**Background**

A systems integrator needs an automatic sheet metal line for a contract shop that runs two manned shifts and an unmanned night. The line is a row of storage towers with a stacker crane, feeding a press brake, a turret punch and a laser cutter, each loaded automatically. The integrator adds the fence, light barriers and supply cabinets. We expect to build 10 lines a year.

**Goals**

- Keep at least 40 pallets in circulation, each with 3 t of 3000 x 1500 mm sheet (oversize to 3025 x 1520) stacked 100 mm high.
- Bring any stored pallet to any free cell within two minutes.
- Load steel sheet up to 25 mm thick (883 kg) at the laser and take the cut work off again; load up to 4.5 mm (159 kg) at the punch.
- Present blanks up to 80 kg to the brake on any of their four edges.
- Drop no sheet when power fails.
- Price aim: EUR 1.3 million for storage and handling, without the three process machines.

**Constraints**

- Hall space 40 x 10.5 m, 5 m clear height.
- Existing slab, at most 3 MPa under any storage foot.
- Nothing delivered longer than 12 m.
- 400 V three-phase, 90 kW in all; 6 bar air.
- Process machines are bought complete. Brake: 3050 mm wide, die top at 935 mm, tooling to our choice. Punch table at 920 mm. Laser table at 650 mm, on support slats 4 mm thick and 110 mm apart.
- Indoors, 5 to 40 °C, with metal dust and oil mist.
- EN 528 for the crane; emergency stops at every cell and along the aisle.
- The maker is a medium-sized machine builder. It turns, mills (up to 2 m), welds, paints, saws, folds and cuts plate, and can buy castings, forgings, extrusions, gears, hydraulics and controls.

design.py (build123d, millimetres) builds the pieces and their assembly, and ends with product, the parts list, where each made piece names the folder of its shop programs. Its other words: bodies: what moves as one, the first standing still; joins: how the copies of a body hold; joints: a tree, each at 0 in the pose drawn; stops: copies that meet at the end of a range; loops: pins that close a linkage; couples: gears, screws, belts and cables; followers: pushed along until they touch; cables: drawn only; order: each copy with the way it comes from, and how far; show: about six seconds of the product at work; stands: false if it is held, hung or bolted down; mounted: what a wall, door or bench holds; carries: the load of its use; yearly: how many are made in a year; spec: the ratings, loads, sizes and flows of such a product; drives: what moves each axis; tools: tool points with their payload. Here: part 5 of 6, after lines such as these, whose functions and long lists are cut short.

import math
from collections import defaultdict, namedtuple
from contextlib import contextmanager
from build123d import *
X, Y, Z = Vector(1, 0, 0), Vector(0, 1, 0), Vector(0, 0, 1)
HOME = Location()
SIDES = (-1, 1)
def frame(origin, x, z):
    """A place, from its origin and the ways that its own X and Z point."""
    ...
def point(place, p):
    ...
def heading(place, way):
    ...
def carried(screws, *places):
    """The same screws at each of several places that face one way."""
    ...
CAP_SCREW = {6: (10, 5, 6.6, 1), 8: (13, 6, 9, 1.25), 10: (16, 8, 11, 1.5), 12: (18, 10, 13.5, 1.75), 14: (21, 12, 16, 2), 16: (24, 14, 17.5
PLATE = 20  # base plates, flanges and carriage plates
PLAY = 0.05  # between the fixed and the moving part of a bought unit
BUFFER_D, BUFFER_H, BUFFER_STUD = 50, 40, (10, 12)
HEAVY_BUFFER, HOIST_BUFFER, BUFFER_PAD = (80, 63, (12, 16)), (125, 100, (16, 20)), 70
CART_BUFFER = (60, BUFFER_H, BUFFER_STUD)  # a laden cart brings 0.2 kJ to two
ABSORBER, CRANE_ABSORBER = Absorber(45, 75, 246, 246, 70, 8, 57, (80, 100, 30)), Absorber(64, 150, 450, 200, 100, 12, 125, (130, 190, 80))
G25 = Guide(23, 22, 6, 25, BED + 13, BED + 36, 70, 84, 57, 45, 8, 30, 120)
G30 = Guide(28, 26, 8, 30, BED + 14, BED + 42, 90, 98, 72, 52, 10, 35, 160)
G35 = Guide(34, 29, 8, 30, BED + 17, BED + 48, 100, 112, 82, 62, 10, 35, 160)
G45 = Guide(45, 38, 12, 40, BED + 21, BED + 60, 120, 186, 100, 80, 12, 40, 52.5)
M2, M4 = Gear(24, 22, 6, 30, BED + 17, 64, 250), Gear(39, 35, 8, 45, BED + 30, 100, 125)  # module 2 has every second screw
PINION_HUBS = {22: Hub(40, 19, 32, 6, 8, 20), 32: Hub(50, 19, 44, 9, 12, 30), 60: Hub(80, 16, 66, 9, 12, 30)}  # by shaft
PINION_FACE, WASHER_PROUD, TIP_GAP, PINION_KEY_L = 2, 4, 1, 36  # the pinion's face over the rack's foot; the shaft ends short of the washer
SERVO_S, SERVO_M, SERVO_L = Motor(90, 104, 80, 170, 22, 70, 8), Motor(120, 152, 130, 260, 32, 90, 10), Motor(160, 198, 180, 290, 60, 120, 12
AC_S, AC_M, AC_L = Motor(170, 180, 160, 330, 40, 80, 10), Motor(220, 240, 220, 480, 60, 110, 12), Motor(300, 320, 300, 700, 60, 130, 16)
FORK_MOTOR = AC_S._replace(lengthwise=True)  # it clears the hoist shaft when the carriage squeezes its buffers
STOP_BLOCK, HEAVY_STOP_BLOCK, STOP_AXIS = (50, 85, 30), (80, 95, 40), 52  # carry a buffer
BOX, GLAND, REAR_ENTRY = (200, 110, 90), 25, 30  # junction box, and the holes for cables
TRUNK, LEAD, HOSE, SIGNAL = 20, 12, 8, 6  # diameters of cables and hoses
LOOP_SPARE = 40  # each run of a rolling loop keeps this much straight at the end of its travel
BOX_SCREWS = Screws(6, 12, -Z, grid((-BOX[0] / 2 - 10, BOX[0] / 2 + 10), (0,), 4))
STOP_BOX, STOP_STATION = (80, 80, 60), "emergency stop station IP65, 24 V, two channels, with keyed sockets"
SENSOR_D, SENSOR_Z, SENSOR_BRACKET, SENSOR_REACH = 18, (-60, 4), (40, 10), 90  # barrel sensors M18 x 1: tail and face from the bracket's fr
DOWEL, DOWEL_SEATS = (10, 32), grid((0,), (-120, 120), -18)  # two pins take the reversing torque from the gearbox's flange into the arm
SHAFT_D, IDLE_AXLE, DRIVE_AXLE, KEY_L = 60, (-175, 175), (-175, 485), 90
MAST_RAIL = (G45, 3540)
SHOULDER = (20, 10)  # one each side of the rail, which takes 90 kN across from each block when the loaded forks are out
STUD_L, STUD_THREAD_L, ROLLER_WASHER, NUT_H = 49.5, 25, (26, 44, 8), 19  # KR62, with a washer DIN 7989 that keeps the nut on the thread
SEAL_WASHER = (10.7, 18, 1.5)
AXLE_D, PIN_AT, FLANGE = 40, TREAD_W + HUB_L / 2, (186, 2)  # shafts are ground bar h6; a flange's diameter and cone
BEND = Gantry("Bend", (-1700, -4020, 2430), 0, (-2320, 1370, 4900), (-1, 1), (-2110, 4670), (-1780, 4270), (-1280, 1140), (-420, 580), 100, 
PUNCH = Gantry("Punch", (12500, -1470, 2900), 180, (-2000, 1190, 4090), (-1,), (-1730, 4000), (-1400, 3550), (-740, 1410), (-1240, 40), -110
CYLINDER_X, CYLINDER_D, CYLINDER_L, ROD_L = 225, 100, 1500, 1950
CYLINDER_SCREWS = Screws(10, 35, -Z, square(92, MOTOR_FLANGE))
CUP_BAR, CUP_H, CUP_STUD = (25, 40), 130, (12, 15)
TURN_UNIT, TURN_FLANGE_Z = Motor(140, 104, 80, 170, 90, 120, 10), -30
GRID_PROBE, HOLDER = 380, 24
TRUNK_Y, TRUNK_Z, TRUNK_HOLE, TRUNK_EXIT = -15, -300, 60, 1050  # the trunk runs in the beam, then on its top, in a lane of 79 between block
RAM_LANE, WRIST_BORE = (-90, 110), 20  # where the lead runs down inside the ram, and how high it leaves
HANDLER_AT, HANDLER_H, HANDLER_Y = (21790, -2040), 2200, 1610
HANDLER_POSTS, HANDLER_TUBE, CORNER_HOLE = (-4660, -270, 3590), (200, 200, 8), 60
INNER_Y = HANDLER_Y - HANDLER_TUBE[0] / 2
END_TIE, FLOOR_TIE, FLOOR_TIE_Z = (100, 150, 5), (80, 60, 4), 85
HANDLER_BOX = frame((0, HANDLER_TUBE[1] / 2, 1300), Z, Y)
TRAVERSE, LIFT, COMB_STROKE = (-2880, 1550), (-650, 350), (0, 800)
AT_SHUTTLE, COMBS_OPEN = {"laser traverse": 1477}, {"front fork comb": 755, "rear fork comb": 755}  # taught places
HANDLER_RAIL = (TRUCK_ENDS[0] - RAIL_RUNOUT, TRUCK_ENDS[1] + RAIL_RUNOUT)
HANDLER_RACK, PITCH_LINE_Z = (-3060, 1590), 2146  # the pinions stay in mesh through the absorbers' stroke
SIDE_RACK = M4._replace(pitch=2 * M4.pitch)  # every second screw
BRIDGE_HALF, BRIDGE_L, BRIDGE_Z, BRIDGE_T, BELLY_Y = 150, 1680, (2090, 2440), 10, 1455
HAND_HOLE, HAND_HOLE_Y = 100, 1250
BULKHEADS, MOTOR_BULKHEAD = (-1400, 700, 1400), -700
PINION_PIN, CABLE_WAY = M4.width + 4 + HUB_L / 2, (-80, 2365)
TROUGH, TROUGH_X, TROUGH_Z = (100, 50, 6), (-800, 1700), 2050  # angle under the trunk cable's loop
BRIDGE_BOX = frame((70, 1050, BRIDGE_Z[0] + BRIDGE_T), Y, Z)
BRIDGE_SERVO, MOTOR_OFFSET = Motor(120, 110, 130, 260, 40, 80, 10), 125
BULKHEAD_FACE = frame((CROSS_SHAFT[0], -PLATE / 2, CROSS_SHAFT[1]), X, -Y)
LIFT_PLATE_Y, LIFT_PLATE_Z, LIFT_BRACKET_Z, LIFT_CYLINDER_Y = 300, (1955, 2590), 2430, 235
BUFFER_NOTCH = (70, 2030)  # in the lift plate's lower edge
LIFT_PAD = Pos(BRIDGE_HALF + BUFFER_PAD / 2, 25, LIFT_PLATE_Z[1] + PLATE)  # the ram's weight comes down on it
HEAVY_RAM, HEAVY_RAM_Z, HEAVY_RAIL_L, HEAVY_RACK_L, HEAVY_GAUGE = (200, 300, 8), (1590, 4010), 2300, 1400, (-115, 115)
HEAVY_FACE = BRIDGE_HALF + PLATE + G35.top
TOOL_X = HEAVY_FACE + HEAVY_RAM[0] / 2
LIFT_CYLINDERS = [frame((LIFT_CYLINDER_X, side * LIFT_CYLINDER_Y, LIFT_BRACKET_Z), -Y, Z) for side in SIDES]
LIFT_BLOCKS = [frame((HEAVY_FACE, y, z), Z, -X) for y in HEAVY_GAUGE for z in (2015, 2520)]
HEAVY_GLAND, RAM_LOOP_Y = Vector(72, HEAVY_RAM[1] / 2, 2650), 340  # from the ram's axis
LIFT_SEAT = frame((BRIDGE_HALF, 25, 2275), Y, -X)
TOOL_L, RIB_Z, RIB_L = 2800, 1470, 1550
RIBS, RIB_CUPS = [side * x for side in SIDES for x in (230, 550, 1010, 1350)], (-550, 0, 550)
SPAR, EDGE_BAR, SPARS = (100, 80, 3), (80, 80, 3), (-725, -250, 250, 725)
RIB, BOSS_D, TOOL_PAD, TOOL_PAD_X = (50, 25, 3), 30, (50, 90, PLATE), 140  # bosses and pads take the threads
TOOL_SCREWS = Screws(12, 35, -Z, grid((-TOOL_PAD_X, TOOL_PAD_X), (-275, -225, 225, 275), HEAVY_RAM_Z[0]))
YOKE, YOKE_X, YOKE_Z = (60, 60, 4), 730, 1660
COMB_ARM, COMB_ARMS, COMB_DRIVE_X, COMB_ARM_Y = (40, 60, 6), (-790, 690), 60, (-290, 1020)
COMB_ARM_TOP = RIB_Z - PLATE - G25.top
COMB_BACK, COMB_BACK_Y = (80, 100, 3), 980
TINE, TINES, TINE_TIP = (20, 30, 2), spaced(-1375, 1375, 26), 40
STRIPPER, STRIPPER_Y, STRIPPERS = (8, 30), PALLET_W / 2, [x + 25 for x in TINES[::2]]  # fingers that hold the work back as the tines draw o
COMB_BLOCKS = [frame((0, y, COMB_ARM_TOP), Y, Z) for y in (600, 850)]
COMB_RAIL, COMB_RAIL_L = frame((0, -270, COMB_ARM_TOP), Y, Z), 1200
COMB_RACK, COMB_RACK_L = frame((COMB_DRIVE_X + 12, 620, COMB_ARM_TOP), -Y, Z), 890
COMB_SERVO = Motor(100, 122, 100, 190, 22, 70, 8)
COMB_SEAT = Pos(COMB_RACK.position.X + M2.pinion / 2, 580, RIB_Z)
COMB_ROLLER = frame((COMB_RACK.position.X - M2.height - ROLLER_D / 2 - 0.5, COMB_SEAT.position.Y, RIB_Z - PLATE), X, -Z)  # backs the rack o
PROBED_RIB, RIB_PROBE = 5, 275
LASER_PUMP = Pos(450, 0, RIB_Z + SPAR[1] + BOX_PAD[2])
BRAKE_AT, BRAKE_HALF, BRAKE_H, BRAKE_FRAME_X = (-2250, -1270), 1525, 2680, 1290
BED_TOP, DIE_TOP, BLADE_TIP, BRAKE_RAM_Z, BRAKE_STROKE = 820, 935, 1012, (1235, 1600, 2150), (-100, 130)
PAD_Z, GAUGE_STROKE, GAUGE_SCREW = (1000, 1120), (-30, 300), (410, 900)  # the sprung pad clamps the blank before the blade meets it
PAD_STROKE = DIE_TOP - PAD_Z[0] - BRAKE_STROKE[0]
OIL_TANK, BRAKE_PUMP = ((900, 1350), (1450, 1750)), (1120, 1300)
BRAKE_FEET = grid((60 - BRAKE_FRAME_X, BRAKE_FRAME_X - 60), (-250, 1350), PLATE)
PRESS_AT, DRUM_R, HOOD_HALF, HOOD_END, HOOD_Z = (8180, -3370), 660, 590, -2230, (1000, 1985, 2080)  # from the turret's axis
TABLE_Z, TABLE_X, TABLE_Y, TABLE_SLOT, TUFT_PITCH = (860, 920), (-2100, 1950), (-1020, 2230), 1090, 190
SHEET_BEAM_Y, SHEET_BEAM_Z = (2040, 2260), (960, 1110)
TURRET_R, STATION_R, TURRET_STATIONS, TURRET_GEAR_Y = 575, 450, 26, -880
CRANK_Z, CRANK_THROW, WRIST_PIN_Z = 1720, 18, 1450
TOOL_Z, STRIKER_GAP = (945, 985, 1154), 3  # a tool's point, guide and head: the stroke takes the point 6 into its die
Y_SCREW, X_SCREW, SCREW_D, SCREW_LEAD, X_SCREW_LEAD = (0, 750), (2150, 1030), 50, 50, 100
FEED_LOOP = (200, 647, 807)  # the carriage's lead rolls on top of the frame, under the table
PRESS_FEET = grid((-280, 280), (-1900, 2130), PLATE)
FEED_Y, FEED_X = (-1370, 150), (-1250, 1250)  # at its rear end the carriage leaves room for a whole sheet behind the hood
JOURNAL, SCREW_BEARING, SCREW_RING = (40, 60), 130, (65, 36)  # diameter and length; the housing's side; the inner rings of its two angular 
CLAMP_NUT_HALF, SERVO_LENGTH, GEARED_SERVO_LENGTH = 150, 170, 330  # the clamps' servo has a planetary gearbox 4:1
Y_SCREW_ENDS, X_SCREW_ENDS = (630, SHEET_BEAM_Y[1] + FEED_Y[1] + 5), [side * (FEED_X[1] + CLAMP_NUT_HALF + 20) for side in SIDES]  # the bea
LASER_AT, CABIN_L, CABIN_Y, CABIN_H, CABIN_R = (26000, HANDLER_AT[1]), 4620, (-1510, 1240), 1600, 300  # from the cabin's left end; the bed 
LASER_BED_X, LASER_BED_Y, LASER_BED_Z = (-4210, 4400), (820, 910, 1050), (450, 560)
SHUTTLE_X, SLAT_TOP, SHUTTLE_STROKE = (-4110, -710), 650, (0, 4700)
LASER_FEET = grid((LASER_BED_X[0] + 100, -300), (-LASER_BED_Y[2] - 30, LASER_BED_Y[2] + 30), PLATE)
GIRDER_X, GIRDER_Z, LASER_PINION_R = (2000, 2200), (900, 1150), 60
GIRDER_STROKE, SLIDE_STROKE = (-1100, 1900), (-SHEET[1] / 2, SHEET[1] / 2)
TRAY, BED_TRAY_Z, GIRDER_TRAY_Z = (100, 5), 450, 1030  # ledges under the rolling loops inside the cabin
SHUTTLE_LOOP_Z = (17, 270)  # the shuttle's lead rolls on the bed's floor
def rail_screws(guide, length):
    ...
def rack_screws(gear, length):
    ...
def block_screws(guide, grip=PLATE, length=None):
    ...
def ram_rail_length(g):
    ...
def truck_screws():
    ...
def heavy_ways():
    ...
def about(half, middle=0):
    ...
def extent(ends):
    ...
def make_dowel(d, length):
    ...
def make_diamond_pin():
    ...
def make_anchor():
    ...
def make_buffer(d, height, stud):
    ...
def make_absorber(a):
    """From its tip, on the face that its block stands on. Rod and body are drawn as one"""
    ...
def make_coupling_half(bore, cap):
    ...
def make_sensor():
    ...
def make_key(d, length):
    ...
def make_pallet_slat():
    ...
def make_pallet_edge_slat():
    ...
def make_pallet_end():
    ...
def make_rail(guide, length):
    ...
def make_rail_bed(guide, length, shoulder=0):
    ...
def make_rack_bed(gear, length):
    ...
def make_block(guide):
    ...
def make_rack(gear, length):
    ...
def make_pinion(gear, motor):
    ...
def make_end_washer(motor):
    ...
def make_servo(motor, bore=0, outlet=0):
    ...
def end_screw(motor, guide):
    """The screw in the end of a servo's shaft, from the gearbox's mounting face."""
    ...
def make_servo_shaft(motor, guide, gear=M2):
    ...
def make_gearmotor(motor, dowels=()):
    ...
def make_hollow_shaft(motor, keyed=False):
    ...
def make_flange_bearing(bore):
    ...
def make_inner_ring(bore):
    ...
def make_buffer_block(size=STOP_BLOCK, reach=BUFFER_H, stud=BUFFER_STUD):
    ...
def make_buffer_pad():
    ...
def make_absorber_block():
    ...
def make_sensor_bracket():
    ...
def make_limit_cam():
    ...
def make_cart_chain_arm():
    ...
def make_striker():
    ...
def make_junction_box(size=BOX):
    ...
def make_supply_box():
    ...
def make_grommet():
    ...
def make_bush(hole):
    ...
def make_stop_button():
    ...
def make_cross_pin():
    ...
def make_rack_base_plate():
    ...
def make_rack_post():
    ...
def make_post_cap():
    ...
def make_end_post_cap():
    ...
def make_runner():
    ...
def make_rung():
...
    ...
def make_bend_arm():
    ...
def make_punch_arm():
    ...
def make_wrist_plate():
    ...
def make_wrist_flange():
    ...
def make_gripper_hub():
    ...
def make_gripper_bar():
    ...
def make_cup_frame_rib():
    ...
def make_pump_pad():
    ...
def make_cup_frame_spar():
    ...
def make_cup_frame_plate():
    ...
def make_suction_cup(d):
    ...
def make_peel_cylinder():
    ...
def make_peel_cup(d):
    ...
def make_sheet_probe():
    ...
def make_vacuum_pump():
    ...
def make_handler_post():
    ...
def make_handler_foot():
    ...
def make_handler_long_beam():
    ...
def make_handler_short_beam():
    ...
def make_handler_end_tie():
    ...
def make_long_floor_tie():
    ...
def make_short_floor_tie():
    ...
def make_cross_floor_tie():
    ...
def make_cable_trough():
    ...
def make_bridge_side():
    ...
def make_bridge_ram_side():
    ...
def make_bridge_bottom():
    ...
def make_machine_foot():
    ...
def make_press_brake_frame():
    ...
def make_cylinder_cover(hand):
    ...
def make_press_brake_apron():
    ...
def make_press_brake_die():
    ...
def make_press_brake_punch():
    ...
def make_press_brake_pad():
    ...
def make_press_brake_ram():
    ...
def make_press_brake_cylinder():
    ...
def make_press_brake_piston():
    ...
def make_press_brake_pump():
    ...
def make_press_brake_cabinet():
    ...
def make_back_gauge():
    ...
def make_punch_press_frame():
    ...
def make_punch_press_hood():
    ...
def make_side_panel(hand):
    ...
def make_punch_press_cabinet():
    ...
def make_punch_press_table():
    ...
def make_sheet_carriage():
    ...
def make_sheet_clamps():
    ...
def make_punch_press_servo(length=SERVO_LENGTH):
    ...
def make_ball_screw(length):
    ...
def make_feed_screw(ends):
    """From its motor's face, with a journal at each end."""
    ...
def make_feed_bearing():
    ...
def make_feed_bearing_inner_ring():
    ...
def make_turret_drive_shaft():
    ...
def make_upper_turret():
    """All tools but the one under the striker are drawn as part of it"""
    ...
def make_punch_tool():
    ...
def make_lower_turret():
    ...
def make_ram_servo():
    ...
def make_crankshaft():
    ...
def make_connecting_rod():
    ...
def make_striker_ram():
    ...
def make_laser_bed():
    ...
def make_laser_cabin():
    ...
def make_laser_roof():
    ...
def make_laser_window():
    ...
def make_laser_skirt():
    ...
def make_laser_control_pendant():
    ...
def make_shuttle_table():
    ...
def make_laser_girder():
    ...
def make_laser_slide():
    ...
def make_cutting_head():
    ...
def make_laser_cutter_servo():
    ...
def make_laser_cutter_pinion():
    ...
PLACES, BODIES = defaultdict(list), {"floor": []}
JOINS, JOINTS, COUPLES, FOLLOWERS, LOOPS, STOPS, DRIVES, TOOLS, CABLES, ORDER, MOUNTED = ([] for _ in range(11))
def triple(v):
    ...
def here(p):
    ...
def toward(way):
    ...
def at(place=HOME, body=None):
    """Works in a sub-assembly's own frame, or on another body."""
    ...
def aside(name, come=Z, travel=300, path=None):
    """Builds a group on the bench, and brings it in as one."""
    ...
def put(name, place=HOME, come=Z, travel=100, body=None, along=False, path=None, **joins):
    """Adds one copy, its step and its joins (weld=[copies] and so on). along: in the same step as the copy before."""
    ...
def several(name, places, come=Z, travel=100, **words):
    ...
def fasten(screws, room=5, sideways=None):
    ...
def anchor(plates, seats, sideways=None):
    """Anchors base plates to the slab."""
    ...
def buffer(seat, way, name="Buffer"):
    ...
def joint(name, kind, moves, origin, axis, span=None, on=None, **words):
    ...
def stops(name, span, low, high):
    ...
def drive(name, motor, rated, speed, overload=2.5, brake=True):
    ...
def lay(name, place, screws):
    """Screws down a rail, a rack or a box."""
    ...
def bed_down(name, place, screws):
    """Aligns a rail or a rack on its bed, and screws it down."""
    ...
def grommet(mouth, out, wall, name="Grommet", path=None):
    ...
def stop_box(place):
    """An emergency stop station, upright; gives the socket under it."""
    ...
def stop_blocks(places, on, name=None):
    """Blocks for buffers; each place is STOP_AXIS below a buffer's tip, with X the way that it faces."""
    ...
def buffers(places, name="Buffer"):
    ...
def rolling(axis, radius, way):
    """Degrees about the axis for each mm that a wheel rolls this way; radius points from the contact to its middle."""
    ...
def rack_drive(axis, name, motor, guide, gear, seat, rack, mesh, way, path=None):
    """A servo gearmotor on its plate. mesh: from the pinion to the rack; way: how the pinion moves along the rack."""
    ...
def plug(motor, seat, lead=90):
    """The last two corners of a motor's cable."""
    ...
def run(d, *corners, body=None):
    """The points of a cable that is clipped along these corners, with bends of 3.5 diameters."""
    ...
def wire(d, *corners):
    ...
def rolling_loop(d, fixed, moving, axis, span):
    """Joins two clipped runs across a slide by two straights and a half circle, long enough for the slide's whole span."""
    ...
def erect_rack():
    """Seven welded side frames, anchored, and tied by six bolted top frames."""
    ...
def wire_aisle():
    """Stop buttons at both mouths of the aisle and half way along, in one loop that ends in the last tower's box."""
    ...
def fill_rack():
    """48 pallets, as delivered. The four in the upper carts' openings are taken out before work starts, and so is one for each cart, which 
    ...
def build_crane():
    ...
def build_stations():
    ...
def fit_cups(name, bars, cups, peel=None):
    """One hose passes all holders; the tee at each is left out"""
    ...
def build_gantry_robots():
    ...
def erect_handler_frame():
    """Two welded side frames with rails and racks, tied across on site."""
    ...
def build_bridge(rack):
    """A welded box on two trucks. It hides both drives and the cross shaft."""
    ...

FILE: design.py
def build_comb(name, striker):
    """26 tines on a back bar, which slides out from under the sheet on two rails."""
    tips = [frame((COMB_ARMS[0] - COMB_ARM[0] / 2, SPARS[3] - side * PLATE / 2 - stroke, COMB_ARM_TOP - COMB_ARM[1] / 2), Y * side, -X) for side, stroke in zip(SIDES, COMB_STROKE)]
    blocks = [Pos(x, 0) * block for x in COMB_ARMS for block in COMB_BLOCKS]
    joint(name, "slide", name, (0, COMB_BACK_Y, COMB_ARM_TOP), Y, COMB_STROKE, after=AT_SHUTTLE)
    with at(body=name), aside(name, path=(Z * -60, Y * 1400)):
        back = put("Comb back")
        several("Tine", [Pos(x, 0) for x in TINES], -Z, weld=[back])
        arms = several("Comb guide arm", [Pos(x, 0) for x in COMB_ARMS], weld=[back])
        put("Comb drive arm", weld=[back])
        stop_blocks(tips, arms[:1] * 2)
        for x in COMB_ARMS:
            bed_down("Comb rail", Pos(x, 0) * COMB_RAIL, rail_screws(G25, COMB_RAIL_L))
        rack = bed_down("Comb rack", COMB_RACK, rack_screws(M2, COMB_RACK_L))
        several("Guide block 25", blocks, Y, 500, body="laser ram")
        stops(name, COMB_STROKE, *[(end, striker) for end in buffers(tips)])
    for side, pair in zip(SIDES, (blocks[:2], blocks[2:])):
        fasten(carried(block_screws(G25), *pair), sideways=(side * 800, 0, 0))
    drive(name, rack_drive(name, "Comb", COMB_SERVO, G25, M2, COMB_SEAT, rack, -X, -Y), 100_000 / (M2.pinion / 2), 200, 2)


def build_laser_tool():
    """One frame with 24 cups that load the laser, and two fork combs that unload it."""
    ribs = [frame((x, 0, RIB_Z), Y, Z) for x in RIBS]
    bars = [put("Tool spar" if k in (1, 2) else "Tool edge bar", Pos(0, y), along=k > 0) for k, y in enumerate(SPARS)]
    for k, (place, rib) in enumerate(zip(ribs, several("Tool rib", ribs, -Z, weld=bars))):
        several("Cup boss", [place * Pos(x, 0) for x in (*RIB_CUPS, *[RIB_PROBE] * (k == PROBED_RIB))], -Z, weld=[rib])
    for y, spar in zip(SPARS[1:3], bars[1:3]):
        several("Tool pad", [Pos(x, y) for x in about(TOOL_PAD_X)], weld=[spar])
        put("Box pad", Pos(0, y) * LASER_PUMP, weld=[spar])
    strikers = []
    for side, bar in zip(SIDES, bars[::3]):
        posts = [put("Yoke post", Pos(side * YOKE_X, y), weld=[under]) for y, under in zip(SPARS, bars)]
        put("Tool yoke", Pos(side * YOKE_X, 0), weld=posts)
        with at(frame((0, 0, 0), X * side, Z)):
            plates = several("Comb guide plate", [Pos(x, 0) for x in COMB_ARMS], -Z, weld=[bar])
            put("Comb motor plate", come=-Z, weld=[bar])
            several("Stripper", [Pos(x, 0) for x in STRIPPERS], Y, weld=[bar])
            strikers.append(put("Striker", Pos(COMB_ARMS[0] - COMB_ARM[0] / 2 - STOP_AXIS, SPARS[3], RIB_Z), -Z, weld=[bar, plates[0]]))
    fit_cups("Suction cup 150", ribs, RIB_CUPS, peel=("laser peel cup", "Peel cup 150"))  # 950 N each; the heaviest sheet asks 360
    fit_cups("Sheet probe", [ribs[PROBED_RIB]], [RIB_PROBE])
    for side, name, striker in zip(SIDES, ("front fork comb", "rear fork comb"), strikers):
        with at(frame((0, 0, 0), X * side, Z)):
            put("Top guide roller", COMB_ROLLER, -Z)
            put("Roller washer", COMB_ROLLER * Pos(0, 0, -PLATE))
            put("Roller nut", COMB_ROLLER * Pos(0, 0, -PLATE - ROLLER_WASHER[2]))
            build_comb(name, striker)
    lay("Vacuum pump", Pos(0, SPARS[1]) * LASER_PUMP, BOX_SCREWS)
    lay("Junction box", Pos(0, SPARS[2]) * LASER_PUMP, BOX_SCREWS)

def wire_handler():
    """A rolling loop behind the rear beam feeds the bridge; another hangs beside the ram, and runs down inside it to the tool."""
    start, (x, z), lying = point(Pos(HANDLER_POSTS[1], HANDLER_Y) * HANDLER_BOX, (BOX[0] / 2, 0, BOX[2] / 2)), CABLE_WAY, TROUGH_Z + TROUGH[2] + TRUNK / 2 + 1
    behind = [(u, start.Y, v) for u, v in ((start.X, 1900), (TROUGH_X[0] - 100, 1900), (TROUGH_X[0] - 100, lying), (TROUGH_X[0] + 100, lying))]
    inlet, outlets = point(BRIDGE_BOX, (40, 0, BOX[2])), [point(BRIDGE_BOX, (-70, 32 * k, BOX[2])) for k in (-1, 0, 1)]
    lift, tool, traverse = ([outlet, (outlet.X, outlet.Y, z - 5), (x - 14 * k, 850, z - 5), (x - 14 * k, 600, z - 5)] for k, outlet in zip((-1, 0, 1), outlets))
    button, rear = stop_box(frame((start.X, -HANDLER_Y, 0), -Y, Z) * HANDLER_BOX), start - Z * BOX[0]
    beside = [(button.X, -HANDLER_Y), (button.X, 60 - INNER_Y), (start.X, 160 - INNER_Y), (start.X, INNER_Y - 160), (button.X, INNER_Y - 60), (button.X, start.Y), (start.X, start.Y)]
    across = [(u, v, FLOOR_TIE_Z + 35) for u, v in beside]
    wire(SIGNAL, button, button - Z * 100, *across, rear)  # the front stop button, along the middle floor tie
    into_bridge = [(x + 140, start.Y, z), (x, start.Y, z), (x, inlet.Y, z), (inlet.X, inlet.Y, z), inlet]
    rolling_loop(TRUNK, run(TRUNK, start, *behind), run(TRUNK, *into_bridge, body="bridge"), X, TRAVERSE)
    with at(body="bridge"):
        wire(LEAD, *lift, *plug(SERVO_L, LIFT_SEAT))
        tail = point(Pos(0, MOTOR_BULKHEAD) * BULKHEAD_FACE, (MOTOR_OFFSET, 0, BRIDGE_SERVO.height + BRIDGE_SERVO.length + 25))
        wire(LEAD, *traverse, (x, tail.Y - 90, z), tail - Y * 90, tail)
        for k, cylinder in zip(SIDES, LIFT_CYLINDERS):  # air to the balance cylinders
            air, port, high = point(BRIDGE_BOX, (-20, 25 * k, BOX[2])), cylinder.position + (-CYLINDER_D / 2 - 4, 0, 40), LIFT_PLATE_Z[1] + 10
            inside = [(u, v, z + 18) for u, v in ((air.X, air.Y), (x + 8 * k, 900), (x + 8 * k, 600), (-25, 20 * k))]
            wire(HOSE, air, *inside, (-25, 20 * k, high), (port.X - 40, port.Y, high), port - X * 40, port)
        over = BRIDGE_Z[1] + 60
        drop = run(LEAD, *tool, (x - 10, 0, z + 15), (0, 0, z + 15), (0, 0, over), (0, RAM_LOOP_Y, over), (230, RAM_LOOP_Y, over), (230, RAM_LOOP_Y, over - 80))
    with at(Pos(TOOL_X, 0), "laser ram"):
        (x, y, z), low = HEAVY_GLAND, RIB_Z + 50
        box, pump = (point(Pos(0, v) * LASER_PUMP, (0, 0, BOX[2] / 2)) for v in (SPARS[2], SPARS[1]))
        inner, outer = box - Y * BOX[1] / 2, box + Y * BOX[1] / 2
        down_ram = [(x, RAM_LOOP_Y, z - 80), (x, RAM_LOOP_Y, z), (x, y - 60, z), (0, 0, z), (0, 0, low), (box.X, 0, low), (box.X, 0, box.Z), inner]
        rolling_loop(LEAD, drop, run(LEAD, *down_ram), Z, LIFT)
        wire(LEAD, inner + X * 60, pump + (60, BOX[2] / 2 - 2, 0))
        rear, front, end = plug(COMB_SERVO, COMB_SEAT), plug(COMB_SERVO, Rot(Z=180) * COMB_SEAT), box - X * BOX[0] / 2
        wire(LEAD, outer, (outer.X, 420, box.Z), *rear)
        wire(LEAD, end, end - X * 100, (end.X - 100, -420, box.Z), (front[0].X, -420, box.Z), *front)
        probe = Vector(RIBS[PROBED_RIB] - HOLDER / 2, RIB_PROBE, RIB_Z - 70)
        wire(SIGNAL, probe, (box.X + 50, probe.Y, probe.Z), (box.X + 50, outer.Y + 70, probe.Z), outer + (50, 70, 0), outer + X * 50)
        edge, row, under = 655, RIB_Z - CUP_BAR[1] - 20, COMB_ARM_TOP - COMB_ARM[1] - 14  # the hose dips under the comb arms from rib to rib
        rows = [(u + (HOLDER + HOSE) / 2, v * (-1) ** k, w) for k, u in enumerate(sorted(RIBS, reverse=True)) for v, w in ((-edge, under), (-edge, row), (edge, row), (edge, under))]
        feed = [(u, -edge, w) for u, w in ((640, pump.Z), (640, RIB_Z + 10), (TOOL_L / 2 + 30, RIB_Z + 10), (TOOL_L / 2 + 30, row))]
        wire(HOSE, pump + X * BOX[0] / 2, (640, pump.Y, pump.Z), *feed, *rows[1:-2], (rows[-1][0], RIB_CUPS[0], row))


def build_handler():
    with at(Pos(*HANDLER_AT)):
        rack, x_ends = erect_handler_frame()
        joint("laser traverse", "slide", "bridge", (0, 0, HANDLER_H), X, TRAVERSE)
        joint("laser lift", "slide", "laser ram", (TOOL_X, 0, HANDLER_H), Z, LIFT, on="bridge", after={**AT_SHUTTLE, **COMBS_OPEN})
        with at(body="bridge"):
            with aside("bridge"):
                truck, strikers = build_bridge(rack)
            fasten(carried(truck_screws(), *[Pos(0, side * HANDLER_Y) for side in SIDES]))
            with at(body="laser ram"), aside("laser ram", X, 300):
                ram = put("Laser ram")
                flange = put("Tool flange", Pos(TOOL_X, 0), -Z, weld=[ram])
                upper, lower = frame((HEAVY_FACE, LIFT_PAD.position.Y, LIFT_PAD.position.Z - LIFT[0]), -Z, -X), frame((HEAVY_FACE, 0, BUFFER_NOTCH[1] - LIFT[1]), Z, -X)
                stop_blocks([upper], [ram], "Heavy buffer block")
                stop_blocks([lower], [ram])
                for kind, way in zip(("rail", "rail", "rack"), heavy_ways()):
                    bed_down("Laser Z " + kind, *way)
                z_ends = [buffer(point(upper, (-HEAVY_BUFFER[1], 0, STOP_AXIS)), -Z, "Heavy buffer"), *buffers([lower])]
                grommet(HEAVY_GLAND + X * TOOL_X, Y, ram)
                several("Guide block 35", LIFT_BLOCKS, Z, 2100, body="bridge")
            fasten(carried(block_screws(G35), *LIFT_BLOCKS), 400)
            for place in LIFT_CYLINDERS:
                put("Balance cylinder", place, travel=900)
                put("Balance piston rod", place * Pos(0, 0, HEAVY_RAM_Z[0] - LIFT_BRACKET_Z), body="laser ram", along=True)
                fasten(carried(CYLINDER_SCREWS, place))
        with at(Pos(TOOL_X, 0), "laser ram"):
            with aside("laser tool", path=(Z * -160, X * 1400, Y * -3000)):
                build_laser_tool()
            for side, reach in zip(SIDES, (-500, 100)):
                fasten(TOOL_SCREWS._replace(seats=[seat for seat in TOOL_SCREWS.seats if seat[0] * side > 0]), sideways=(reach, 0, 0))
            TOOLS.append({"on": flange, "at": here((0, HAND_HOLE / 2, HEAVY_RAM_Z[0] - PLATE)), "payload_kg": 883})
        stops("laser traverse", TRAVERSE, *[(truck, end) for end in x_ends])
        stops("laser lift", LIFT, *zip(z_ends, strikers))
        wire_handler()


def part_of_unit(name, place=HOME, body=None):
    return put(name, place, body=body, along=True)


def set_down(name, feet, path=None):
    """A machine stands on four anchored plates. The levelling bolts between them are left out"""
    plates = several("Machine foot", [Pos(x, y) for x, y, _ in feet])
    MOUNTED.extend(plates)
    return put(name, path=path, rests=plates)


def set_press_brake():
    with at(Pos(*BRAKE_AT)):
        set_down("Press brake frame", BRAKE_FEET)
        for name in ("Left cylinder cover", "Right cylinder cover", "Press brake apron", "Press brake die", "Press brake pump", "Press brake cabinet"):
            part_of_unit(name)
        for name in ("Press brake ram", "Press brake punch"):
            part_of_unit(name, body="press brake ram")
        for side in SIDES:
            pair = part_of_unit("Press brake cylinder", Pos(side * BRAKE_FRAME_X, 0)), part_of_unit("Press brake piston", Pos(side * BRAKE_FRAME_X, 0), "press brake ram")
        joint("bending stroke", "slide", "press brake ram", (0, 0, BLADE_TIP), Z, BRAKE_STROKE)
        holder = part_of_unit("Press brake pad", body="press brake pad")
        joint("hold-down pad", "slide", "press brake pad", (0, 0, PAD_Z[1]), Z, (0, PAD_STROKE + 1), on="press brake ram")
        FOLLOWERS.append({"joint": "hold-down pad", "between": [holder, "Press brake die-1"], "toward": -1})
        seat, gauge = frame((0, GAUGE_SCREW[1], DIE_TOP - 30), X, Y), part_of_unit("Back gauge", body="back gauge")
        motor = part_of_unit("Back gauge servo", seat), part_of_unit("Back gauge screw", seat, "back gauge screw")
        joint("back gauge", "slide", "back gauge", seat.position, Y, GAUGE_STROKE)
        joint("back gauge screw", "hinge", "back gauge screw", seat.position, Y)
        COUPLES.append({"follows": "back gauge screw", "drive": "back gauge", "ratio": -360 / SCREW_LEAD, "between": [motor[1], gauge], "unit": True})
        drive("back gauge", motor, 1000, 400, 3)
        stops("bending stroke", BRAKE_STROKE, pair, pair)
        drive("bending stroke", pair, 1_350_000, 100, 1)
        wire(LEAD, (BRAKE_FRAME_X - 280, *BRAKE_PUMP), (250, *BRAKE_PUMP))
        wire(LEAD, *[(x, GAUGE_SCREW[1] + 140, DIE_TOP - 30) for x in (BRAKE_FRAME_X - 280, 65)])
        wire(LEAD, (BRAKE_FRAME_X - 280, 1000, 1350), (800, 1000, 1350), (800, 1000, OIL_TANK[1][0]))  # to the valves
        for x in about(BRAKE_FRAME_X - 80):  # oil hoses
            wire(TRUNK, (x, OIL_TANK[0][0], 1650), (x, 400, 1650), (x, 400, 1820), (x, 130, 1820))
        for side, seats in zip(SIDES, (BRAKE_FEET[::2], BRAKE_FEET[1::2])):
            anchor([], seats, (0, side * 400, 0))


def set_turret_punch():
    with at(Pos(*PRESS_AT)):
        set_down("Punch press frame", PRESS_FEET, (Z * 30, Y * -4500))
        for name in ("Punch press hood", "Left punch panel", "Right punch panel", "Punch press cabinet", "Punch press table"):
            part_of_unit(name)
        # axis, what it moves and on what, way, stroke, servo, screw, its lead and its ends, and the motor's seat
        feeds = [("sheet feed Y", "Sheet carriage", "floor", Y, FEED_Y, "Punch press servo", "Carriage ball screw", SCREW_LEAD, Y_SCREW_ENDS, frame((0, Y_SCREW_ENDS[0] - JOURNAL[1], Y_SCREW[1]), X, -Y)),
                 ("sheet feed X", "Sheet clamps", "sheet carriage", X, FEED_X, "Punch press geared servo", "Clamp ball screw", X_SCREW_LEAD, X_SCREW_ENDS, frame((X_SCREW_ENDS[1] + JOURNAL[1], *X_SCREW), Y, X))]
        for axis, piece, base, way, stroke, servo, screw, lead, ends, seat in feeds:
            slide, motor = part_of_unit(piece, body=piece.lower()), (part_of_unit(servo, seat, base), part_of_unit(screw, seat, screw.lower()))
            for z, outward in ((-JOURNAL[1] / 2, Z), (-extent(ends) - 1.5 * JOURNAL[1], -Z)):
                place = seat * frame((0, 0, z), X, outward)
                part_of_unit("Feed bearing", place, base)
                part_of_unit("Feed bearing inner ring", place, screw.lower())
            joint(axis, "slide", piece.lower(), seat.position, way, stroke, on=base)
            joint(screw.lower(), "hinge", screw.lower(), seat.position, way, on=base)
            COUPLES.append({"follows": screw.lower(), "drive": axis, "ratio": -360 / lead, "between": [motor[1], slide], "unit": True})
            drive(axis, motor, 2500, 1200, 3)
        motor = part_of_unit("Punch press servo", frame((0, TURRET_GEAR_Y, 810), X, -Z)), part_of_unit("Turret drive shaft", Pos(0, TURRET_GEAR_Y), "turret drive")
        upper, lower = (part_of_unit(name, body=name.lower()) for name in ("Upper turret", "Lower turret"))
        ratio = TURRET_R / (TURRET_GEAR_Y + TURRET_R)
        joint("turret", "hinge", "upper turret", (0, 0, TABLE_Z[1]), Z)
        joint("lower turret", "hinge", "lower turret", (0, 0, TABLE_Z[1]), Z)
        joint("turret drive", "hinge", "turret drive", (0, TURRET_GEAR_Y, TABLE_Z[1]), Z)
        COUPLES.append({"follows": "turret drive", "drive": "turret", "ratio": ratio, "between": [motor[1], upper], "unit": True})
        COUPLES.append({"follows": "lower turret", "drive": "turret drive", "ratio": 1 / ratio, "between": [lower, motor[1]], "unit": True})
        drive("turret", motor, 250, 180)
        motor = part_of_unit("Ram servo"), part_of_unit("Crankshaft", body="crank")
        part_of_unit("Connecting rod", body="connecting rod")
        striker, tool = part_of_unit("Striker ram", body="striker ram"), part_of_unit("Punch tool", body="punch tool")
        joint("punch tool", "slide", "punch tool", (0, STATION_R, TOOL_Z[1]), Z, (-2 * CRANK_THROW, 0), on="upper turret")
        FOLLOWERS.append({"joint": "punch tool", "between": [tool, striker], "toward": 1})
        joint("punching crank", "hinge", "crank", (0, STATION_R, CRANK_Z), Y)
        joint("connecting rod", "hinge", "connecting rod", (0, STATION_R, CRANK_Z + CRANK_THROW), Y, on="crank")
        joint("striker ram", "slide", "striker ram", (0, STATION_R, WRIST_PIN_Z), Z, (-2 * CRANK_THROW, 0))
        LOOPS.append({"between": ["connecting rod", "striker ram"], "at": here((0, STATION_R, WRIST_PIN_Z)), "axis": toward(Y)})
        drive("punching crank", motor, 1200, 1800)
        wire(LEAD, (0, HOOD_END - 292, CRANK_Z), (0, -300, CRANK_Z))
        for x, y in ((270, TURRET_GEAR_Y), (290, Y_SCREW_ENDS[0] - JOURNAL[1] - SERVO_LENGTH / 2)):
            wire(LEAD, (x, HOOD_END - 26, 660), (x, y, 660), (150, y, Y_SCREW[1]), (65, y, Y_SCREW[1]))
        (x, lying, high), yoke = FEED_LOOP, SHEET_BEAM_Y[0]
        middle = yoke - LOOP_SPARE + sum(FEED_Y) / 2
        onto_frame = run(LEAD, (310, HOOD_END - 26, 660), (310, middle + 100, 660), (x, middle + 100, lying), (x, middle, lying))
        behind, over, lead = SHEET_BEAM_Y[1] + LEAD / 2 + 1, TABLE_Z[1] + 2 * LEAD, [point(seat, (0, 0, GEARED_SERVO_LENGTH + out)) for out in (60, 0)]
        through_slot = [(u, behind, v) for u, v in ((x, high), (TABLE_SLOT, high), (TABLE_SLOT, over), (lead[0].X, over))]
        rolling_loop(LEAD, onto_frame, run(LEAD, (x, yoke - LOOP_SPARE, high), *through_slot, (lead[0].X, lead[0].Y, over), *lead, body="sheet carriage"), Y, FEED_Y)
        wire(LEAD, (340, HOOD_END - 26, 300), (340, HOOD_END + 80, 300), (250, HOOD_END + 80, 300))  # earth
        for side, seat in zip(SIDES, PRESS_FEET[::2]):
            anchor([], [seat], (side * 600, 0, 0))
        anchor([], PRESS_FEET[1::2], (0, 400, 0))


def set_laser_cutter():
    r, (inner, _, outer) = LASER_PINION_R, LASER_BED_Y
    with at(Pos(*LASER_AT)):
        copies = {"floor": set_down("Laser bed", LASER_FEET)}
        for name in ("Laser cabin", "Laser roof", "Laser window", "Laser skirt", "Laser control pendant"):
            part_of_unit(name)
        # axis, what it moves and on what, way, stroke, newtons, speed, the motor's seat, and the way from its pinion to the rack
        axes = [("shuttle", "Shuttle table", "floor", X, SHUTTLE_STROKE, 2000, 400, Pos(SHUTTLE_X[1] - 200, inner - r, LASER_BED_Z[0] + PLAY - 220), Y),
                ("cutting X", "Laser girder", "floor", X, GIRDER_STROKE, 1500, 1667, Pos(sum(GIRDER_X) / 2, outer + r, LASER_BED_Z[1]), -Y),
                ("cutting Y", "Laser slide", "laser girder", Y, SLIDE_STROKE, 600, 1667, Pos(GIRDER_X[1] + r, 0, GIRDER_Z[1]), -X),
                ("cutting Z", "Cutting head", "laser slide", Z, (-65, 120), 600, 500, frame((1950, 60 + r, 1240), Y, X), -Y)]
        for axis, piece, base, way, stroke, newtons, speed, seat, mesh in axes:
            body = piece.lower()
            carrier, rack, onward = (base, body, -way) if way is Z else (body, base, way)
            copies[body] = part_of_unit(piece, body=body)
            motor = part_of_unit("Laser cutter servo", seat, carrier), part_of_unit("Laser cutter pinion", seat, axis + " pinion")
            joint(axis, "slide", body, seat.position, way, stroke, on=base)
            joint(axis + " pinion", "hinge", axis + " pinion", seat.position, heading(seat, Z), on=carrier)
            COUPLES.append({"follows": axis + " pinion", "drive": axis, "ratio": rolling(heading(seat, Z), mesh * -r, onward), "between": [motor[1], copies[rack]], "unit": True})
            drive(axis, motor, newtons, speed, 3)
        wall, (left, right) = CABIN_L - 4, GIRDER_X
        (lying, high), y, socket = SHUTTLE_LOOP_Z, inner - r, SHUTTLE_X[1] - 250
        on_floor = run(LEAD, (wall, y, lying), (socket - LOOP_SPARE + sum(SHUTTLE_STROKE) / 2, y, lying))
        rolling_loop(LEAD, on_floor, run(LEAD, (socket - LOOP_SPARE, y, high), (socket, y, high), body="shuttle table"), X, SHUTTLE_STROKE)
        y, z = outer + r, BED_TRAY_Z + LEAD / 2 + 1
        in_tray = run(LEAD, (wall, y, z), (left + sum(GIRDER_STROKE) / 2, y, z))
        rolling_loop(LEAD, in_tray, run(LEAD, (left, y, 740), (left + 50, y, 740), body="laser girder"), X, GIRDER_STROKE)
        x, z = right + r, GIRDER_TRAY_Z + LEAD / 2 + 1
        in_tray = run(LEAD, (left + 100, y, 780), (left + 100, y, z), (x, y, z), (x, -100, z), body="laser girder")
        rolling_loop(LEAD, in_tray, run(LEAD, (x, -100, 1330), (x, -50, 1330), body="laser slide"), Y, SLIDE_STROKE)
        with at(body="laser slide"):
            wire(LEAD, (right + r, 50, 1240), (right + r, 60 + r, 1240), (2170, 60 + r, 1240))
        anchor([], LASER_FEET)


erect_rack()
build_stations()
build_gantry_robots()
wire_aisle()
fill_rack()
build_crane()
set_press_brake()
set_turret_punch()
set_laser_cutter()
build_handler()

BLACK, DARK, ORANGE, GREY, WHITE = "#2b2b2d paint", "#444547 paint", "#e8481c paint", "#8d9094 paint", "#d9dadb paint"
STEEL, ZINC, ALUMINIUM, RUBBER = "steel", "zinc steel", "aluminium", "black rubber"
S235, S355, C45, CRMO, ALLOY = "mild steel S235", "structural steel S355", "steel C45", "alloy steel 42CrMo4", "aluminium 6061-T6"


def made(name, finish, material=S235, **words):
    return {name: {"folder": name.lower().replace(" ", "_"), "material": material, "finish": finish, **words}}


def bought(name, sold_as, grams, finish, material="steel", **words):
    return {name: {"bought": sold_as, "grams": grams, "finish": finish, "material": material, **words}}


def thread(male, d, start, end, pitch=None):
    return {"male": male, "d": d, "pitch": pitch or CAP_SCREW[d][3], "from": triple(start), "to": triple(end)}


def tapped(screws, grip, beyond=3):
    """The tapped holes of a bought piece, for screws that first pass through a plate of this grip."""
    return [thread(False, screws.d, Vector(seat) + screws.way * grip, Vector(seat) + screws.way * (screws.length + beyond)) for seat in screws.seats]


def bought_sensor(name, sold_as):
    return bought(name, sold_as, 70, STEEL, threads=[thread(True, SENSOR_D, (0, 0, SENSOR_Z[0]), (0, 0, SENSOR_Z[1]), 1)])


def bought_servo_shaft(name, sold_as, grams, motor, guide):
    return bought(name, sold_as, grams, STEEL, threads=tapped(end_screw(motor, guide), PINION_HUBS[motor.shaft].washer_t + TIP_GAP, 5))


def bought_end_washer(motor, grams):
    hub = PINION_HUBS[motor.shaft]
    return bought(f"End washer {hub.washer}", f"shaft end washer {hub.washer} x {hub.washer_t}, countersunk for M{hub.screw}", grams, "blackened steel")


def bought_buffer(name, size, joules):
    d, height, (stud, length) = size
    return bought(name, f"rubber buffer {d} x {height}, {joules} J, with stud M{stud}", round(d * d * height / 900, -1), RUBBER, "rubber NR", threads=[thread(True, stud, (0, 0, 0), (0, 0, -length))])


def copies(name, piece):
    return [place * piece for place in PLACES[name]]


if __name__ == "__main__":
    assembly = Compound(children=[
        *copies("Rack post", make_rack_post()),  # Rack post
        *copies("Runner", make_runner()),  # Runner
        *copies("Runner stop", make_runner_stop()),  # Runner stop
        *copies("Rung", make_rung()),  # Rung
        *copies("Rack base plate", make_rack_base_plate()),  # Rack base plate
        *copies("End post cap", make_end_post_cap()),  # End post cap
        *copies("Anchor", make_anchor()),  # Anchor
        *copies("Post cap", make_post_cap()),  # Post cap
        *copies("Top tie", make_top_tie()),  # Top tie
        *copies("Cross tie", make_cross_tie()),  # Cross tie
        *copies("Foot tie", make_foot_tie()),  # Foot tie
        *copies("Top rail", make_top_rail()),  # Top rail
        *copies("Top rail cap", make_top_rail_cap()),  # Top rail cap
        *copies("Top guide bar", make_top_guide_bar()),  # Top guide bar
        *copies("Station foot", make_station_foot()),  # Station foot
        *copies("Short station leg", make_short_station_leg()),  # Short station leg
        *copies("Cart rail", make_cart_rail()),  # Cart rail
        *copies("Running bar", make_running_bar()),  # Running bar
        *copies("Cart rail cap", make_cart_rail_cap()),  # Cart rail cap
        *copies("Tube cap 100", make_tube_cap_100()),  # Tube cap 100
        *copies("Rail spreader", make_rail_spreader()),  # Rail spreader
        *copies("Cart trough", make_cart_trough()),  # Cart trough
        *copies("Buffer block", make_buffer_block()),  # Buffer block
        *copies("Sensor bracket", make_sensor_bracket()),  # Sensor bracket
        *copies("Buffer", make_buffer(BUFFER_D, BUFFER_H, BUFFER_STUD)),  # Buffer
        *copies("Cart buffer", make_buffer(*CART_BUFFER)),  # Cart buffer
        *copies("Cart tie", make_cart_tie()),  # Cart tie
        *copies("Cart side", make_cart_side()),  # Cart side
        *copies("Cart bearing plate", make_cart_bearing_plate()),  # Cart bearing plate
        *copies("Cart saddle", make_cart_saddle()),  # Cart saddle
        *copies("Cart fender", make_cart_fender()),  # Cart fender
        *copies("Pallet stop", make_pallet_stop()),  # Pallet stop
        *copies("Cart chain arm", make_cart_chain_arm()),  # Cart chain arm
        *copies("Grommet", make_grommet()),  # Grommet
        *copies("Cart motor plate", make_cart_motor_plate()),  # Cart motor plate
        *copies("Cart axle", make_cart_axle()),  # Cart axle
        *copies("Cart drive shaft", make_cart_drive_shaft()),  # Cart drive shaft
        *copies("Shaft coupling", make_coupling_half(AXLE_D, cap=False)),  # Shaft coupling
        *copies("Shaft coupling cap", make_coupling_half(AXLE_D, cap=True)),  # Shaft coupling cap
        *copies("Flange bearing 40", make_flange_bearing(40)),  # Flange bearing 40
        *copies("Bearing inner ring 40", make_inner_ring(40)),  # Bearing inner ring 40
        *copies("Cart wheel", make_cart_wheel()),  # Cart wheel
        *copies("Plain cart wheel", make_plain_cart_wheel()),  # Plain cart wheel
        *copies("Cross pin", make_cross_pin()),  # Cross pin
        *copies("Cart gearmotor", make_gearmotor(AC_S)),  # Cart gearmotor
        *copies("Cart hollow shaft", make_hollow_shaft(AC_S)),  # Cart hollow shaft
        *copies("Pallet end", make_pallet_end()),  # Pallet end
        *copies("Pallet slat", make_pallet_slat()),  # Pallet slat
        *copies("Pallet edge slat", make_pallet_edge_slat()),  # Pallet edge slat
        *copies("Junction box", make_junction_box()),  # Junction box
        *copies("Cart distance sensor", make_sensor()),  # Cart distance sensor
        *copies("Station leg", make_station_leg()),  # Station leg
        *copies("Station guard", make_station_guard()),  # Station guard
        *copies("Station front bar", make_station_front_bar()),  # Station front bar
        *copies("Long cart rail", make_long_cart_rail()),  # Long cart rail
        *copies("Long running bar", make_long_running_bar()),  # Long running bar
        *copies("Long station guard", make_long_station_guard()),  # Long station guard
        *copies("Leg base plate", make_leg_base_plate()),  # Leg base plate
        *copies("Bend gantry leg", make_bend_gantry_leg()),  # Bend gantry leg
        *copies("Foot gusset", make_foot_gusset()),  # Foot gusset
        *copies("Foot cover", make_foot_cover()),  # Foot cover
        *copies("Leg flange", make_leg_flange()),  # Leg flange
        *copies("Trunk bush", make_bush(GLAND)),  # Trunk bush
        *copies("Supply box", make_supply_box()),  # Supply box
        *copies("Stop button", make_stop_button()),  # Stop button
        *copies("Stop box", make_junction_box(STOP_BOX)),  # Stop box
        *copies("Stop box button", make_stop_button()),  # Stop box button
        *copies("Bend beam first half", make_bend_beam_first_half()),  # Bend beam first half
        *copies("Bend beam second half", make_bend_beam_second_half()),  # Bend beam second half
        *copies("Beam head", make_beam_head()),  # Beam head
        *copies("Head flange", make_head_flange()),  # Head flange
        *copies("Head cover", make_head_cover()),  # Head cover
        *copies("Absorber block", make_absorber_block()),  # Absorber block
        *copies("Shock absorber", make_absorber(ABSORBER)),  # Shock absorber
        *copies("Beam bush", make_bush(TRUNK_HOLE)),  # Beam bush
        *copies("Bend X rail", make_rail(G30, extent(BEND.rail))),  # Bend X rail
        *copies("Bend X rail bed", make_rail_bed(G30, extent(BEND.rail))),  # Bend X rail bed
        *copies("Bend X rack", make_rack(M2, extent(BEND.rail))),  # Bend X rack
        *copies("Bend X rack bed", make_rack_bed(M2, extent(BEND.rail))),  # Bend X rack bed
        *copies("Guide block 30", make_block(G30)),  # Guide block 30
        *copies("Bend ram", make_bend_ram()),  # Bend ram
        *copies("Ram foot", make_ram_foot()),  # Ram foot
        *copies("Striker", make_striker()),  # Striker
        *copies("Orange buffer block", make_buffer_block()),  # Orange buffer block
        *copies("Bend Z rail", make_rail(G25, ram_rail_length(BEND))),  # Bend Z rail
        *copies("Bend Z rail bed", make_rail_bed(G25, ram_rail_length(BEND))),  # Bend Z rail bed
        *copies("Bend Z rack", make_rack(M2, ram_rail_length(BEND))),  # Bend Z rack
        *copies("Bend Z rack bed", make_rack_bed(M2, ram_rail_length(BEND))),  # Bend Z rack bed
        *copies("Guide block 25", make_block(G25)),  # Guide block 25
        *copies("Carriage apron", make_carriage_apron()),  # Carriage apron
        *copies("Carriage top plate", make_carriage_top_plate()),  # Carriage top plate
        *copies("Cover post", make_cover_post()),  # Cover post
        *copies("Carriage cover", make_carriage_cover()),  # Carriage cover
        *copies("Cylinder bracket", make_cylinder_bracket()),  # Cylinder bracket
        *copies("Lift servo", make_servo(SERVO_M)),  # Lift servo
        *copies("Lift servo shaft", make_servo_shaft(SERVO_M, G25)),  # Lift servo shaft
        *copies("Pinion 64 bore 32", make_pinion(M2, SERVO_M)),  # Pinion 64 bore 32
        *copies("End washer 44", make_end_washer(SERVO_M)),  # End washer 44
        *copies("Traverse servo", make_servo(SERVO_M)),  # Traverse servo
        *copies("Traverse servo shaft", make_servo_shaft(SERVO_M, G30)),  # Traverse servo shaft
        *copies("Balance cylinder", make_balance_cylinder()),  # Balance cylinder
        *copies("Balance piston rod", make_balance_piston_rod()),  # Balance piston rod
        *copies("Bend arm", make_bend_arm()),  # Bend arm
        *copies("Bend arm rail", make_rail(G25, extent(BEND.arm_rail))),  # Bend arm rail
        *copies("Bend arm rail bed", make_rail_bed(G25, extent(BEND.arm_rail))),  # Bend arm rail bed
        *copies("Bend arm rack", make_rack(M2, extent(BEND.arm_rack))),  # Bend arm rack
        *copies("Bend arm rack bed", make_rack_bed(M2, extent(BEND.arm_rack))),  # Bend arm rack bed
        *copies("Wrist plate", make_wrist_plate()),  # Wrist plate
        *copies("Vacuum pump", make_vacuum_pump()),  # Vacuum pump
        *copies("Wrist servo", make_servo(TURN_UNIT, WRIST_BORE, outlet=-1)),  # Wrist servo
        *copies("Wrist flange", make_wrist_flange()),  # Wrist flange
        *copies("Gripper hub", make_gripper_hub()),  # Gripper hub
        *copies("Gripper bar", make_gripper_bar()),  # Gripper bar
        *copies("Suction cup 60", make_suction_cup(60)),  # Suction cup 60
        *copies("Arm servo", make_servo(SERVO_S, outlet=1)),  # Arm servo
        *copies("Arm servo shaft", make_servo_shaft(SERVO_S, G25)),  # Arm servo shaft
        *copies("Pinion 64 bore 22", make_pinion(M2, SERVO_S)),  # Pinion 64 bore 22
        *copies("End washer 32", make_end_washer(SERVO_S)),  # End washer 32
        *copies("Punch gantry leg", make_punch_gantry_leg()),  # Punch gantry leg
        *copies("Punch gantry post", make_punch_gantry_post()),  # Punch gantry post
        *copies("Post lid", make_post_lid()),  # Post lid
        *copies("Punch beam second half", make_punch_beam_second_half()),  # Punch beam second half
        *copies("Post bracket", make_post_bracket()),  # Post bracket
        *copies("Punch beam first half", make_punch_beam_first_half()),  # Punch beam first half
        *copies("Beam end cap", make_beam_end_cap()),  # Beam end cap

        *copies("Punch X rail", make_rail(G30, extent(PUNCH.rail))),  # Punch X rail
        *copies("Punch X rail bed", make_rail_bed(G30, extent(PUNCH.rail))),  # Punch X rail bed
        *copies("Punch X rack", make_rack(M2, extent(PUNCH.rail))),  # Punch X rack
        *copies("Punch X rack bed", make_rack_bed(M2, extent(PUNCH.rail))),  # Punch X rack bed
        *copies("Punch ram", make_punch_ram()),  # Punch ram
        *copies("Punch Z rail", make_rail(G25, ram_rail_length(PUNCH))),  # Punch Z rail
        *copies("Punch Z rail bed", make_rail_bed(G25, ram_rail_length(PUNCH))),  # Punch Z rail bed
        *copies("Punch Z rack", make_rack(M2, ram_rail_length(PUNCH))),  # Punch Z rack
        *copies("Punch Z rack bed", make_rack_bed(M2, ram_rail_length(PUNCH))),  # Punch Z rack bed
        *copies("Punch arm", make_punch_arm()),  # Punch arm
        *copies("Punch arm rail", make_rail(G25, extent(PUNCH.arm_rail))),  # Punch arm rail
        *copies("Punch arm rail bed", make_rail_bed(G25, extent(PUNCH.arm_rail))),  # Punch arm rail bed
        *copies("Punch arm rack", make_rack(M2, extent(PUNCH.arm_rack))),  # Punch arm rack
        *copies("Punch arm rack bed", make_rack_bed(M2, extent(PUNCH.arm_rack))),  # Punch arm rack bed
        *copies("Cup frame plate", make_cup_frame_plate()),  # Cup frame plate
        *copies("Cup frame spar", make_cup_frame_spar()),  # Cup frame spar
        *copies("Pump pad", make_pump_pad()),  # Pump pad
        *copies("Cup frame rib", make_cup_frame_rib()),  # Cup frame rib
        *copies("Suction cup 100", make_suction_cup(100)),  # Suction cup 100
        *copies("Peel cylinder", make_peel_cylinder()),  # Peel cylinder
        *copies("Peel cup 100", make_peel_cup(100)),  # Peel cup 100
        *copies("Sheet probe", make_sheet_probe()),  # Sheet probe
        *copies("Rail sole", make_rail_sole()),  # Rail sole
        *copies("Floor rail", make_floor_rail()),  # Floor rail
        *copies("Conductor bar", make_conductor_bar()),  # Conductor bar
        *copies("Conductor", make_conductor()),  # Conductor
        *copies("Conductor end cap", make_conductor_end_cap()),  # Conductor end cap
        *copies("Crane buffer block", make_crane_buffer_block()),  # Crane buffer block
        *copies("Limit cam", make_limit_cam()),  # Limit cam
        *copies("Crane buffer", make_absorber(CRANE_ABSORBER)),  # Crane buffer
        *copies("Reflector", make_reflector()),  # Reflector
        *copies("Distance laser", make_distance_laser()),  # Distance laser
        *copies("Proximity switch", make_sensor()),  # Proximity switch
        *copies("Light sensor", make_sensor()),  # Light sensor
        *copies("Sill web", make_sill_web()),  # Sill web
        *copies("Sill cover", make_sill_cover()),  # Sill cover
        *copies("Sill diaphragm", make_sill_diaphragm()),  # Sill diaphragm
        *copies("Sill end plate", make_sill_end_plate()),  # Sill end plate
        *copies("Mast seat", make_mast_seat()),  # Mast seat
        *copies("Hoist bracket", make_hoist_bracket()),  # Hoist bracket
        *copies("Torque boss", make_torque_boss()),  # Torque boss
        *copies("Crane idle axle", make_crane_idle_axle()),  # Crane idle axle
        *copies("Crane wheel", make_crane_wheel()),  # Crane wheel
        *copies("Key", make_key(SHAFT_D, KEY_L)),  # Key
        *copies("Flange bearing 60", make_flange_bearing(60)),  # Flange bearing 60
        *copies("Bearing inner ring 60", make_inner_ring(60)),  # Bearing inner ring 60
        *copies("Crane drive axle", make_crane_drive_axle()),  # Crane drive axle
        *copies("Travel motor plate", make_travel_motor_plate()),  # Travel motor plate
        *copies("Torque bush", make_torque_bush()),  # Torque bush
        *copies("Dowel pin", make_dowel(*DOWEL)),  # Dowel pin
        *copies("Diamond pin", make_diamond_pin()),  # Diamond pin
        *copies("Travel gearmotor", make_gearmotor(AC_M, DOWEL_SEATS)),  # Travel gearmotor
        *copies("Travel hollow shaft", make_hollow_shaft(AC_M)),  # Travel hollow shaft
        *copies("Hoist coupling", make_coupling_half(SHAFT_D, cap=False)),  # Hoist coupling
        *copies("Hoist coupling cap", make_coupling_half(SHAFT_D, cap=True)),  # Hoist coupling cap
        *copies("Drive sprocket", make_drive_sprocket()),  # Drive sprocket
        *copies("Hoist shaft left", make_hoist_shaft_left()),  # Hoist shaft left
        *copies("Hoist shaft right", make_hoist_shaft_right()),  # Hoist shaft right
        *copies("Hoist gearmotor", make_gearmotor(AC_L)),  # Hoist gearmotor
        *copies("Hoist hollow shaft", make_hollow_shaft(AC_L, keyed=True)),  # Hoist hollow shaft
        *copies("Hoist buffer", make_buffer(*HOIST_BUFFER)),  # Hoist buffer
        *copies("Heavy buffer", make_buffer(*HEAVY_BUFFER)),  # Heavy buffer
        *copies("Head beam", make_head_beam()),  # Head beam
        *copies("Mast", make_mast()),  # Mast
        *copies("Mast foot", make_mast_foot()),  # Mast foot
        *copies("Tube cap 200", make_tube_cap_200()),  # Tube cap 200
        *copies("Sprocket lug", make_sprocket_lug()),  # Sprocket lug
        *copies("Guide arm", make_guide_arm()),  # Guide arm
        *copies("Guide arm flange", make_guide_arm_flange()),  # Guide arm flange
        *copies("Rail shoulder", make_rail_shoulder()),  # Rail shoulder
        *copies("Catch bar", make_catch_bar()),  # Catch bar
        *copies("Mast rail", make_rail(*MAST_RAIL)),  # Mast rail
        *copies("Mast rail bed", make_rail_bed(*MAST_RAIL, SHOULDER[1])),  # Mast rail bed
        *copies("Guide block 45", make_block(G45)),  # Guide block 45
        *copies("Head sprocket", make_head_sprocket()),  # Head sprocket
        *copies("Sprocket inner ring", make_sprocket_inner_ring()),  # Sprocket inner ring
        *copies("Sprocket pin", make_sprocket_pin()),  # Sprocket pin
        *copies("Pin end plate", make_pin_end_plate()),  # Pin end plate
        *copies("Roller plate", make_roller_plate()),  # Roller plate
        *copies("Top guide roller", make_top_guide_roller()),  # Top guide roller
        *copies("Roller washer", make_washer(*ROLLER_WASHER)),  # Roller washer
        *copies("Roller nut", make_nut()),  # Roller nut
        *copies("Current collector", make_current_collector()),  # Current collector
        *copies("Carriage beam", make_carriage_beam()),  # Carriage beam
        *copies("Carriage cheek", make_carriage_cheek()),  # Carriage cheek
        *copies("Chain anchor", make_chain_anchor()),  # Chain anchor
        *copies("Buffer pad", make_buffer_pad()),  # Buffer pad
        *copies("Safety gear", make_safety_gear()),  # Safety gear
        *copies("Chain bolt", make_chain_bolt()),  # Chain bolt
        *copies("Load cell bolt", make_chain_bolt()),  # Load cell bolt
        *copies("Chain nut", make_nut()),  # Chain nut
        *copies("Extractor motor plate", make_extractor_motor_plate()),  # Extractor motor plate
        *copies("Extractor shaft", make_extractor_shaft()),  # Extractor shaft
        *copies("Extractor gearmotor", make_gearmotor(FORK_MOTOR)),  # Extractor gearmotor
        *copies("Extractor hollow shaft", make_hollow_shaft(FORK_MOTOR)),  # Extractor hollow shaft
        *copies("Fork base", make_fork_base()),  # Fork base
        *copies("Fork pinion", make_fork_pinion()),  # Fork pinion
        *copies("Fork middle section", make_fork_middle_section()),  # Fork middle section
        *copies("Fork top section", make_fork_top_section()),  # Fork top section
        *copies("Thrust bar", make_thrust_bar()),  # Thrust bar
        *copies("Block shim", make_block_shim()),  # Block shim
        *copies("Crane cabinet", make_crane_cabinet()),  # Crane cabinet
        *copies("Inverter", make_inverter()),  # Inverter
        *copies("Safety controller", make_safety_controller()),  # Safety controller
        *copies("Seal washer", make_washer(*SEAL_WASHER)),  # Seal washer
        *copies("Cabinet door", make_cabinet_door()),  # Cabinet door
        *copies("Cabinet stop button", make_stop_button()),  # Cabinet stop button
        *copies("Machine foot", make_machine_foot()),  # Machine foot
        *copies("Press brake frame", make_press_brake_frame()),  # Press brake frame
        *copies("Left cylinder cover", make_cylinder_cover(-1)),  # Left cylinder cover
        *copies("Right cylinder cover", make_cylinder_cover(1)),  # Right cylinder cover
        *copies("Press brake apron", make_press_brake_apron()),  # Press brake apron
        *copies("Press brake die", make_press_brake_die()),  # Press brake die
        *copies("Back gauge", make_back_gauge()),  # Back gauge
        *copies("Back gauge servo", make_punch_press_servo()),  # Back gauge servo
        *copies("Back gauge screw", make_ball_screw(extent(GAUGE_SCREW))),  # Back gauge screw
        *copies("Press brake pump", make_press_brake_pump()),  # Press brake pump
        *copies("Press brake cabinet", make_press_brake_cabinet()),  # Press brake cabinet
        *copies("Press brake ram", make_press_brake_ram()),  # Press brake ram
        *copies("Press brake punch", make_press_brake_punch()),  # Press brake punch
        *copies("Press brake pad", make_press_brake_pad()),  # Press brake pad
        *copies("Press brake cylinder", make_press_brake_cylinder()),  # Press brake cylinder
        *copies("Press brake piston", make_press_brake_piston()),  # Press brake piston
        *copies("Punch press frame", make_punch_press_frame()),  # Punch press frame
        *copies("Punch press hood", make_punch_press_hood()),  # Punch press hood
        *copies("Left punch panel", make_side_panel(-1)),  # Left punch panel
        *copies("Right punch panel", make_side_panel(1)),  # Right punch panel
        *copies("Punch press cabinet", make_punch_press_cabinet()),  # Punch press cabinet
        *copies("Punch press table", make_punch_press_table()),  # Punch press table
        *copies("Sheet carriage", make_sheet_carriage()),  # Sheet carriage
        *copies("Punch press servo", make_punch_press_servo()),  # Punch press servo
        *copies("Carriage ball screw", make_feed_screw(Y_SCREW_ENDS)),  # Carriage ball screw
        *copies("Feed bearing", make_feed_bearing()),  # Feed bearing
        *copies("Feed bearing inner ring", make_feed_bearing_inner_ring()),  # Feed bearing inner ring
        *copies("Punch press geared servo", make_punch_press_servo(GEARED_SERVO_LENGTH)),  # Punch press geared servo
        *copies("Sheet clamps", make_sheet_clamps()),  # Sheet clamps
        *copies("Clamp ball screw", make_feed_screw(X_SCREW_ENDS)),  # Clamp ball screw
        *copies("Turret drive shaft", make_turret_drive_shaft()),  # Turret drive shaft
        *copies("Upper turret", make_upper_turret()),  # Upper turret
        *copies("Lower turret", make_lower_turret()),  # Lower turret
        *copies("Ram servo", make_ram_servo()),  # Ram servo
        *copies("Crankshaft", make_crankshaft()),  # Crankshaft
        *copies("Connecting rod", make_connecting_rod()),  # Connecting rod
        *copies("Striker ram", make_striker_ram()),  # Striker ram
        *copies("Punch tool", make_punch_tool()),  # Punch tool
        *copies("Laser bed", make_laser_bed()),  # Laser bed
        *copies("Laser cabin", make_laser_cabin()),  # Laser cabin
        *copies("Laser roof", make_laser_roof()),  # Laser roof
        *copies("Laser window", make_laser_window()),  # Laser window
        *copies("Laser skirt", make_laser_skirt()),  # Laser skirt
        *copies("Laser control pendant", make_laser_control_pendant()),  # Laser control pendant
        *copies("Shuttle table", make_shuttle_table()),  # Shuttle table
        *copies("Laser cutter servo", make_laser_cutter_servo()),  # Laser cutter servo
        *copies("Laser cutter pinion", make_laser_cutter_pinion()),  # Laser cutter pinion
        *copies("Laser girder", make_laser_girder()),  # Laser girder
        *copies("Laser slide", make_laser_slide()),  # Laser slide
        *copies("Cutting head", make_cutting_head()),  # Cutting head
        *copies("Handler foot", make_handler_foot()),  # Handler foot
        *copies("Handler post", make_handler_post()),  # Handler post
        *copies("Handler long beam", make_handler_long_beam()),  # Handler long beam
        *copies("Handler short beam", make_handler_short_beam()),  # Handler short beam
        *copies("Long floor tie", make_long_floor_tie()),  # Long floor tie
        *copies("Short floor tie", make_short_floor_tie()),  # Short floor tie
        *copies("Handler rail", make_rail(G35, extent(HANDLER_RAIL))),  # Handler rail
        *copies("Handler rail bed", make_rail_bed(G35, extent(HANDLER_RAIL))),  # Handler rail bed
        *copies("Guide block 35", make_block(G35)),  # Guide block 35
        *copies("Cross floor tie", make_cross_floor_tie()),  # Cross floor tie
        *copies("Handler rack", make_rack(SIDE_RACK, extent(HANDLER_RACK))),  # Handler rack
        *copies("Handler rack bed", make_rack_bed(SIDE_RACK, extent(HANDLER_RACK))),  # Handler rack bed
        *copies("Handler end tie", make_handler_end_tie()),  # Handler end tie
        *copies("Cable trough", make_cable_trough()),  # Cable trough
        *copies("Bridge bottom", make_bridge_bottom()),  # Bridge bottom
        *copies("Bridge side", make_bridge_side()),  # Bridge side
        *copies("Bridge ram side", make_bridge_ram_side()),  # Bridge ram side
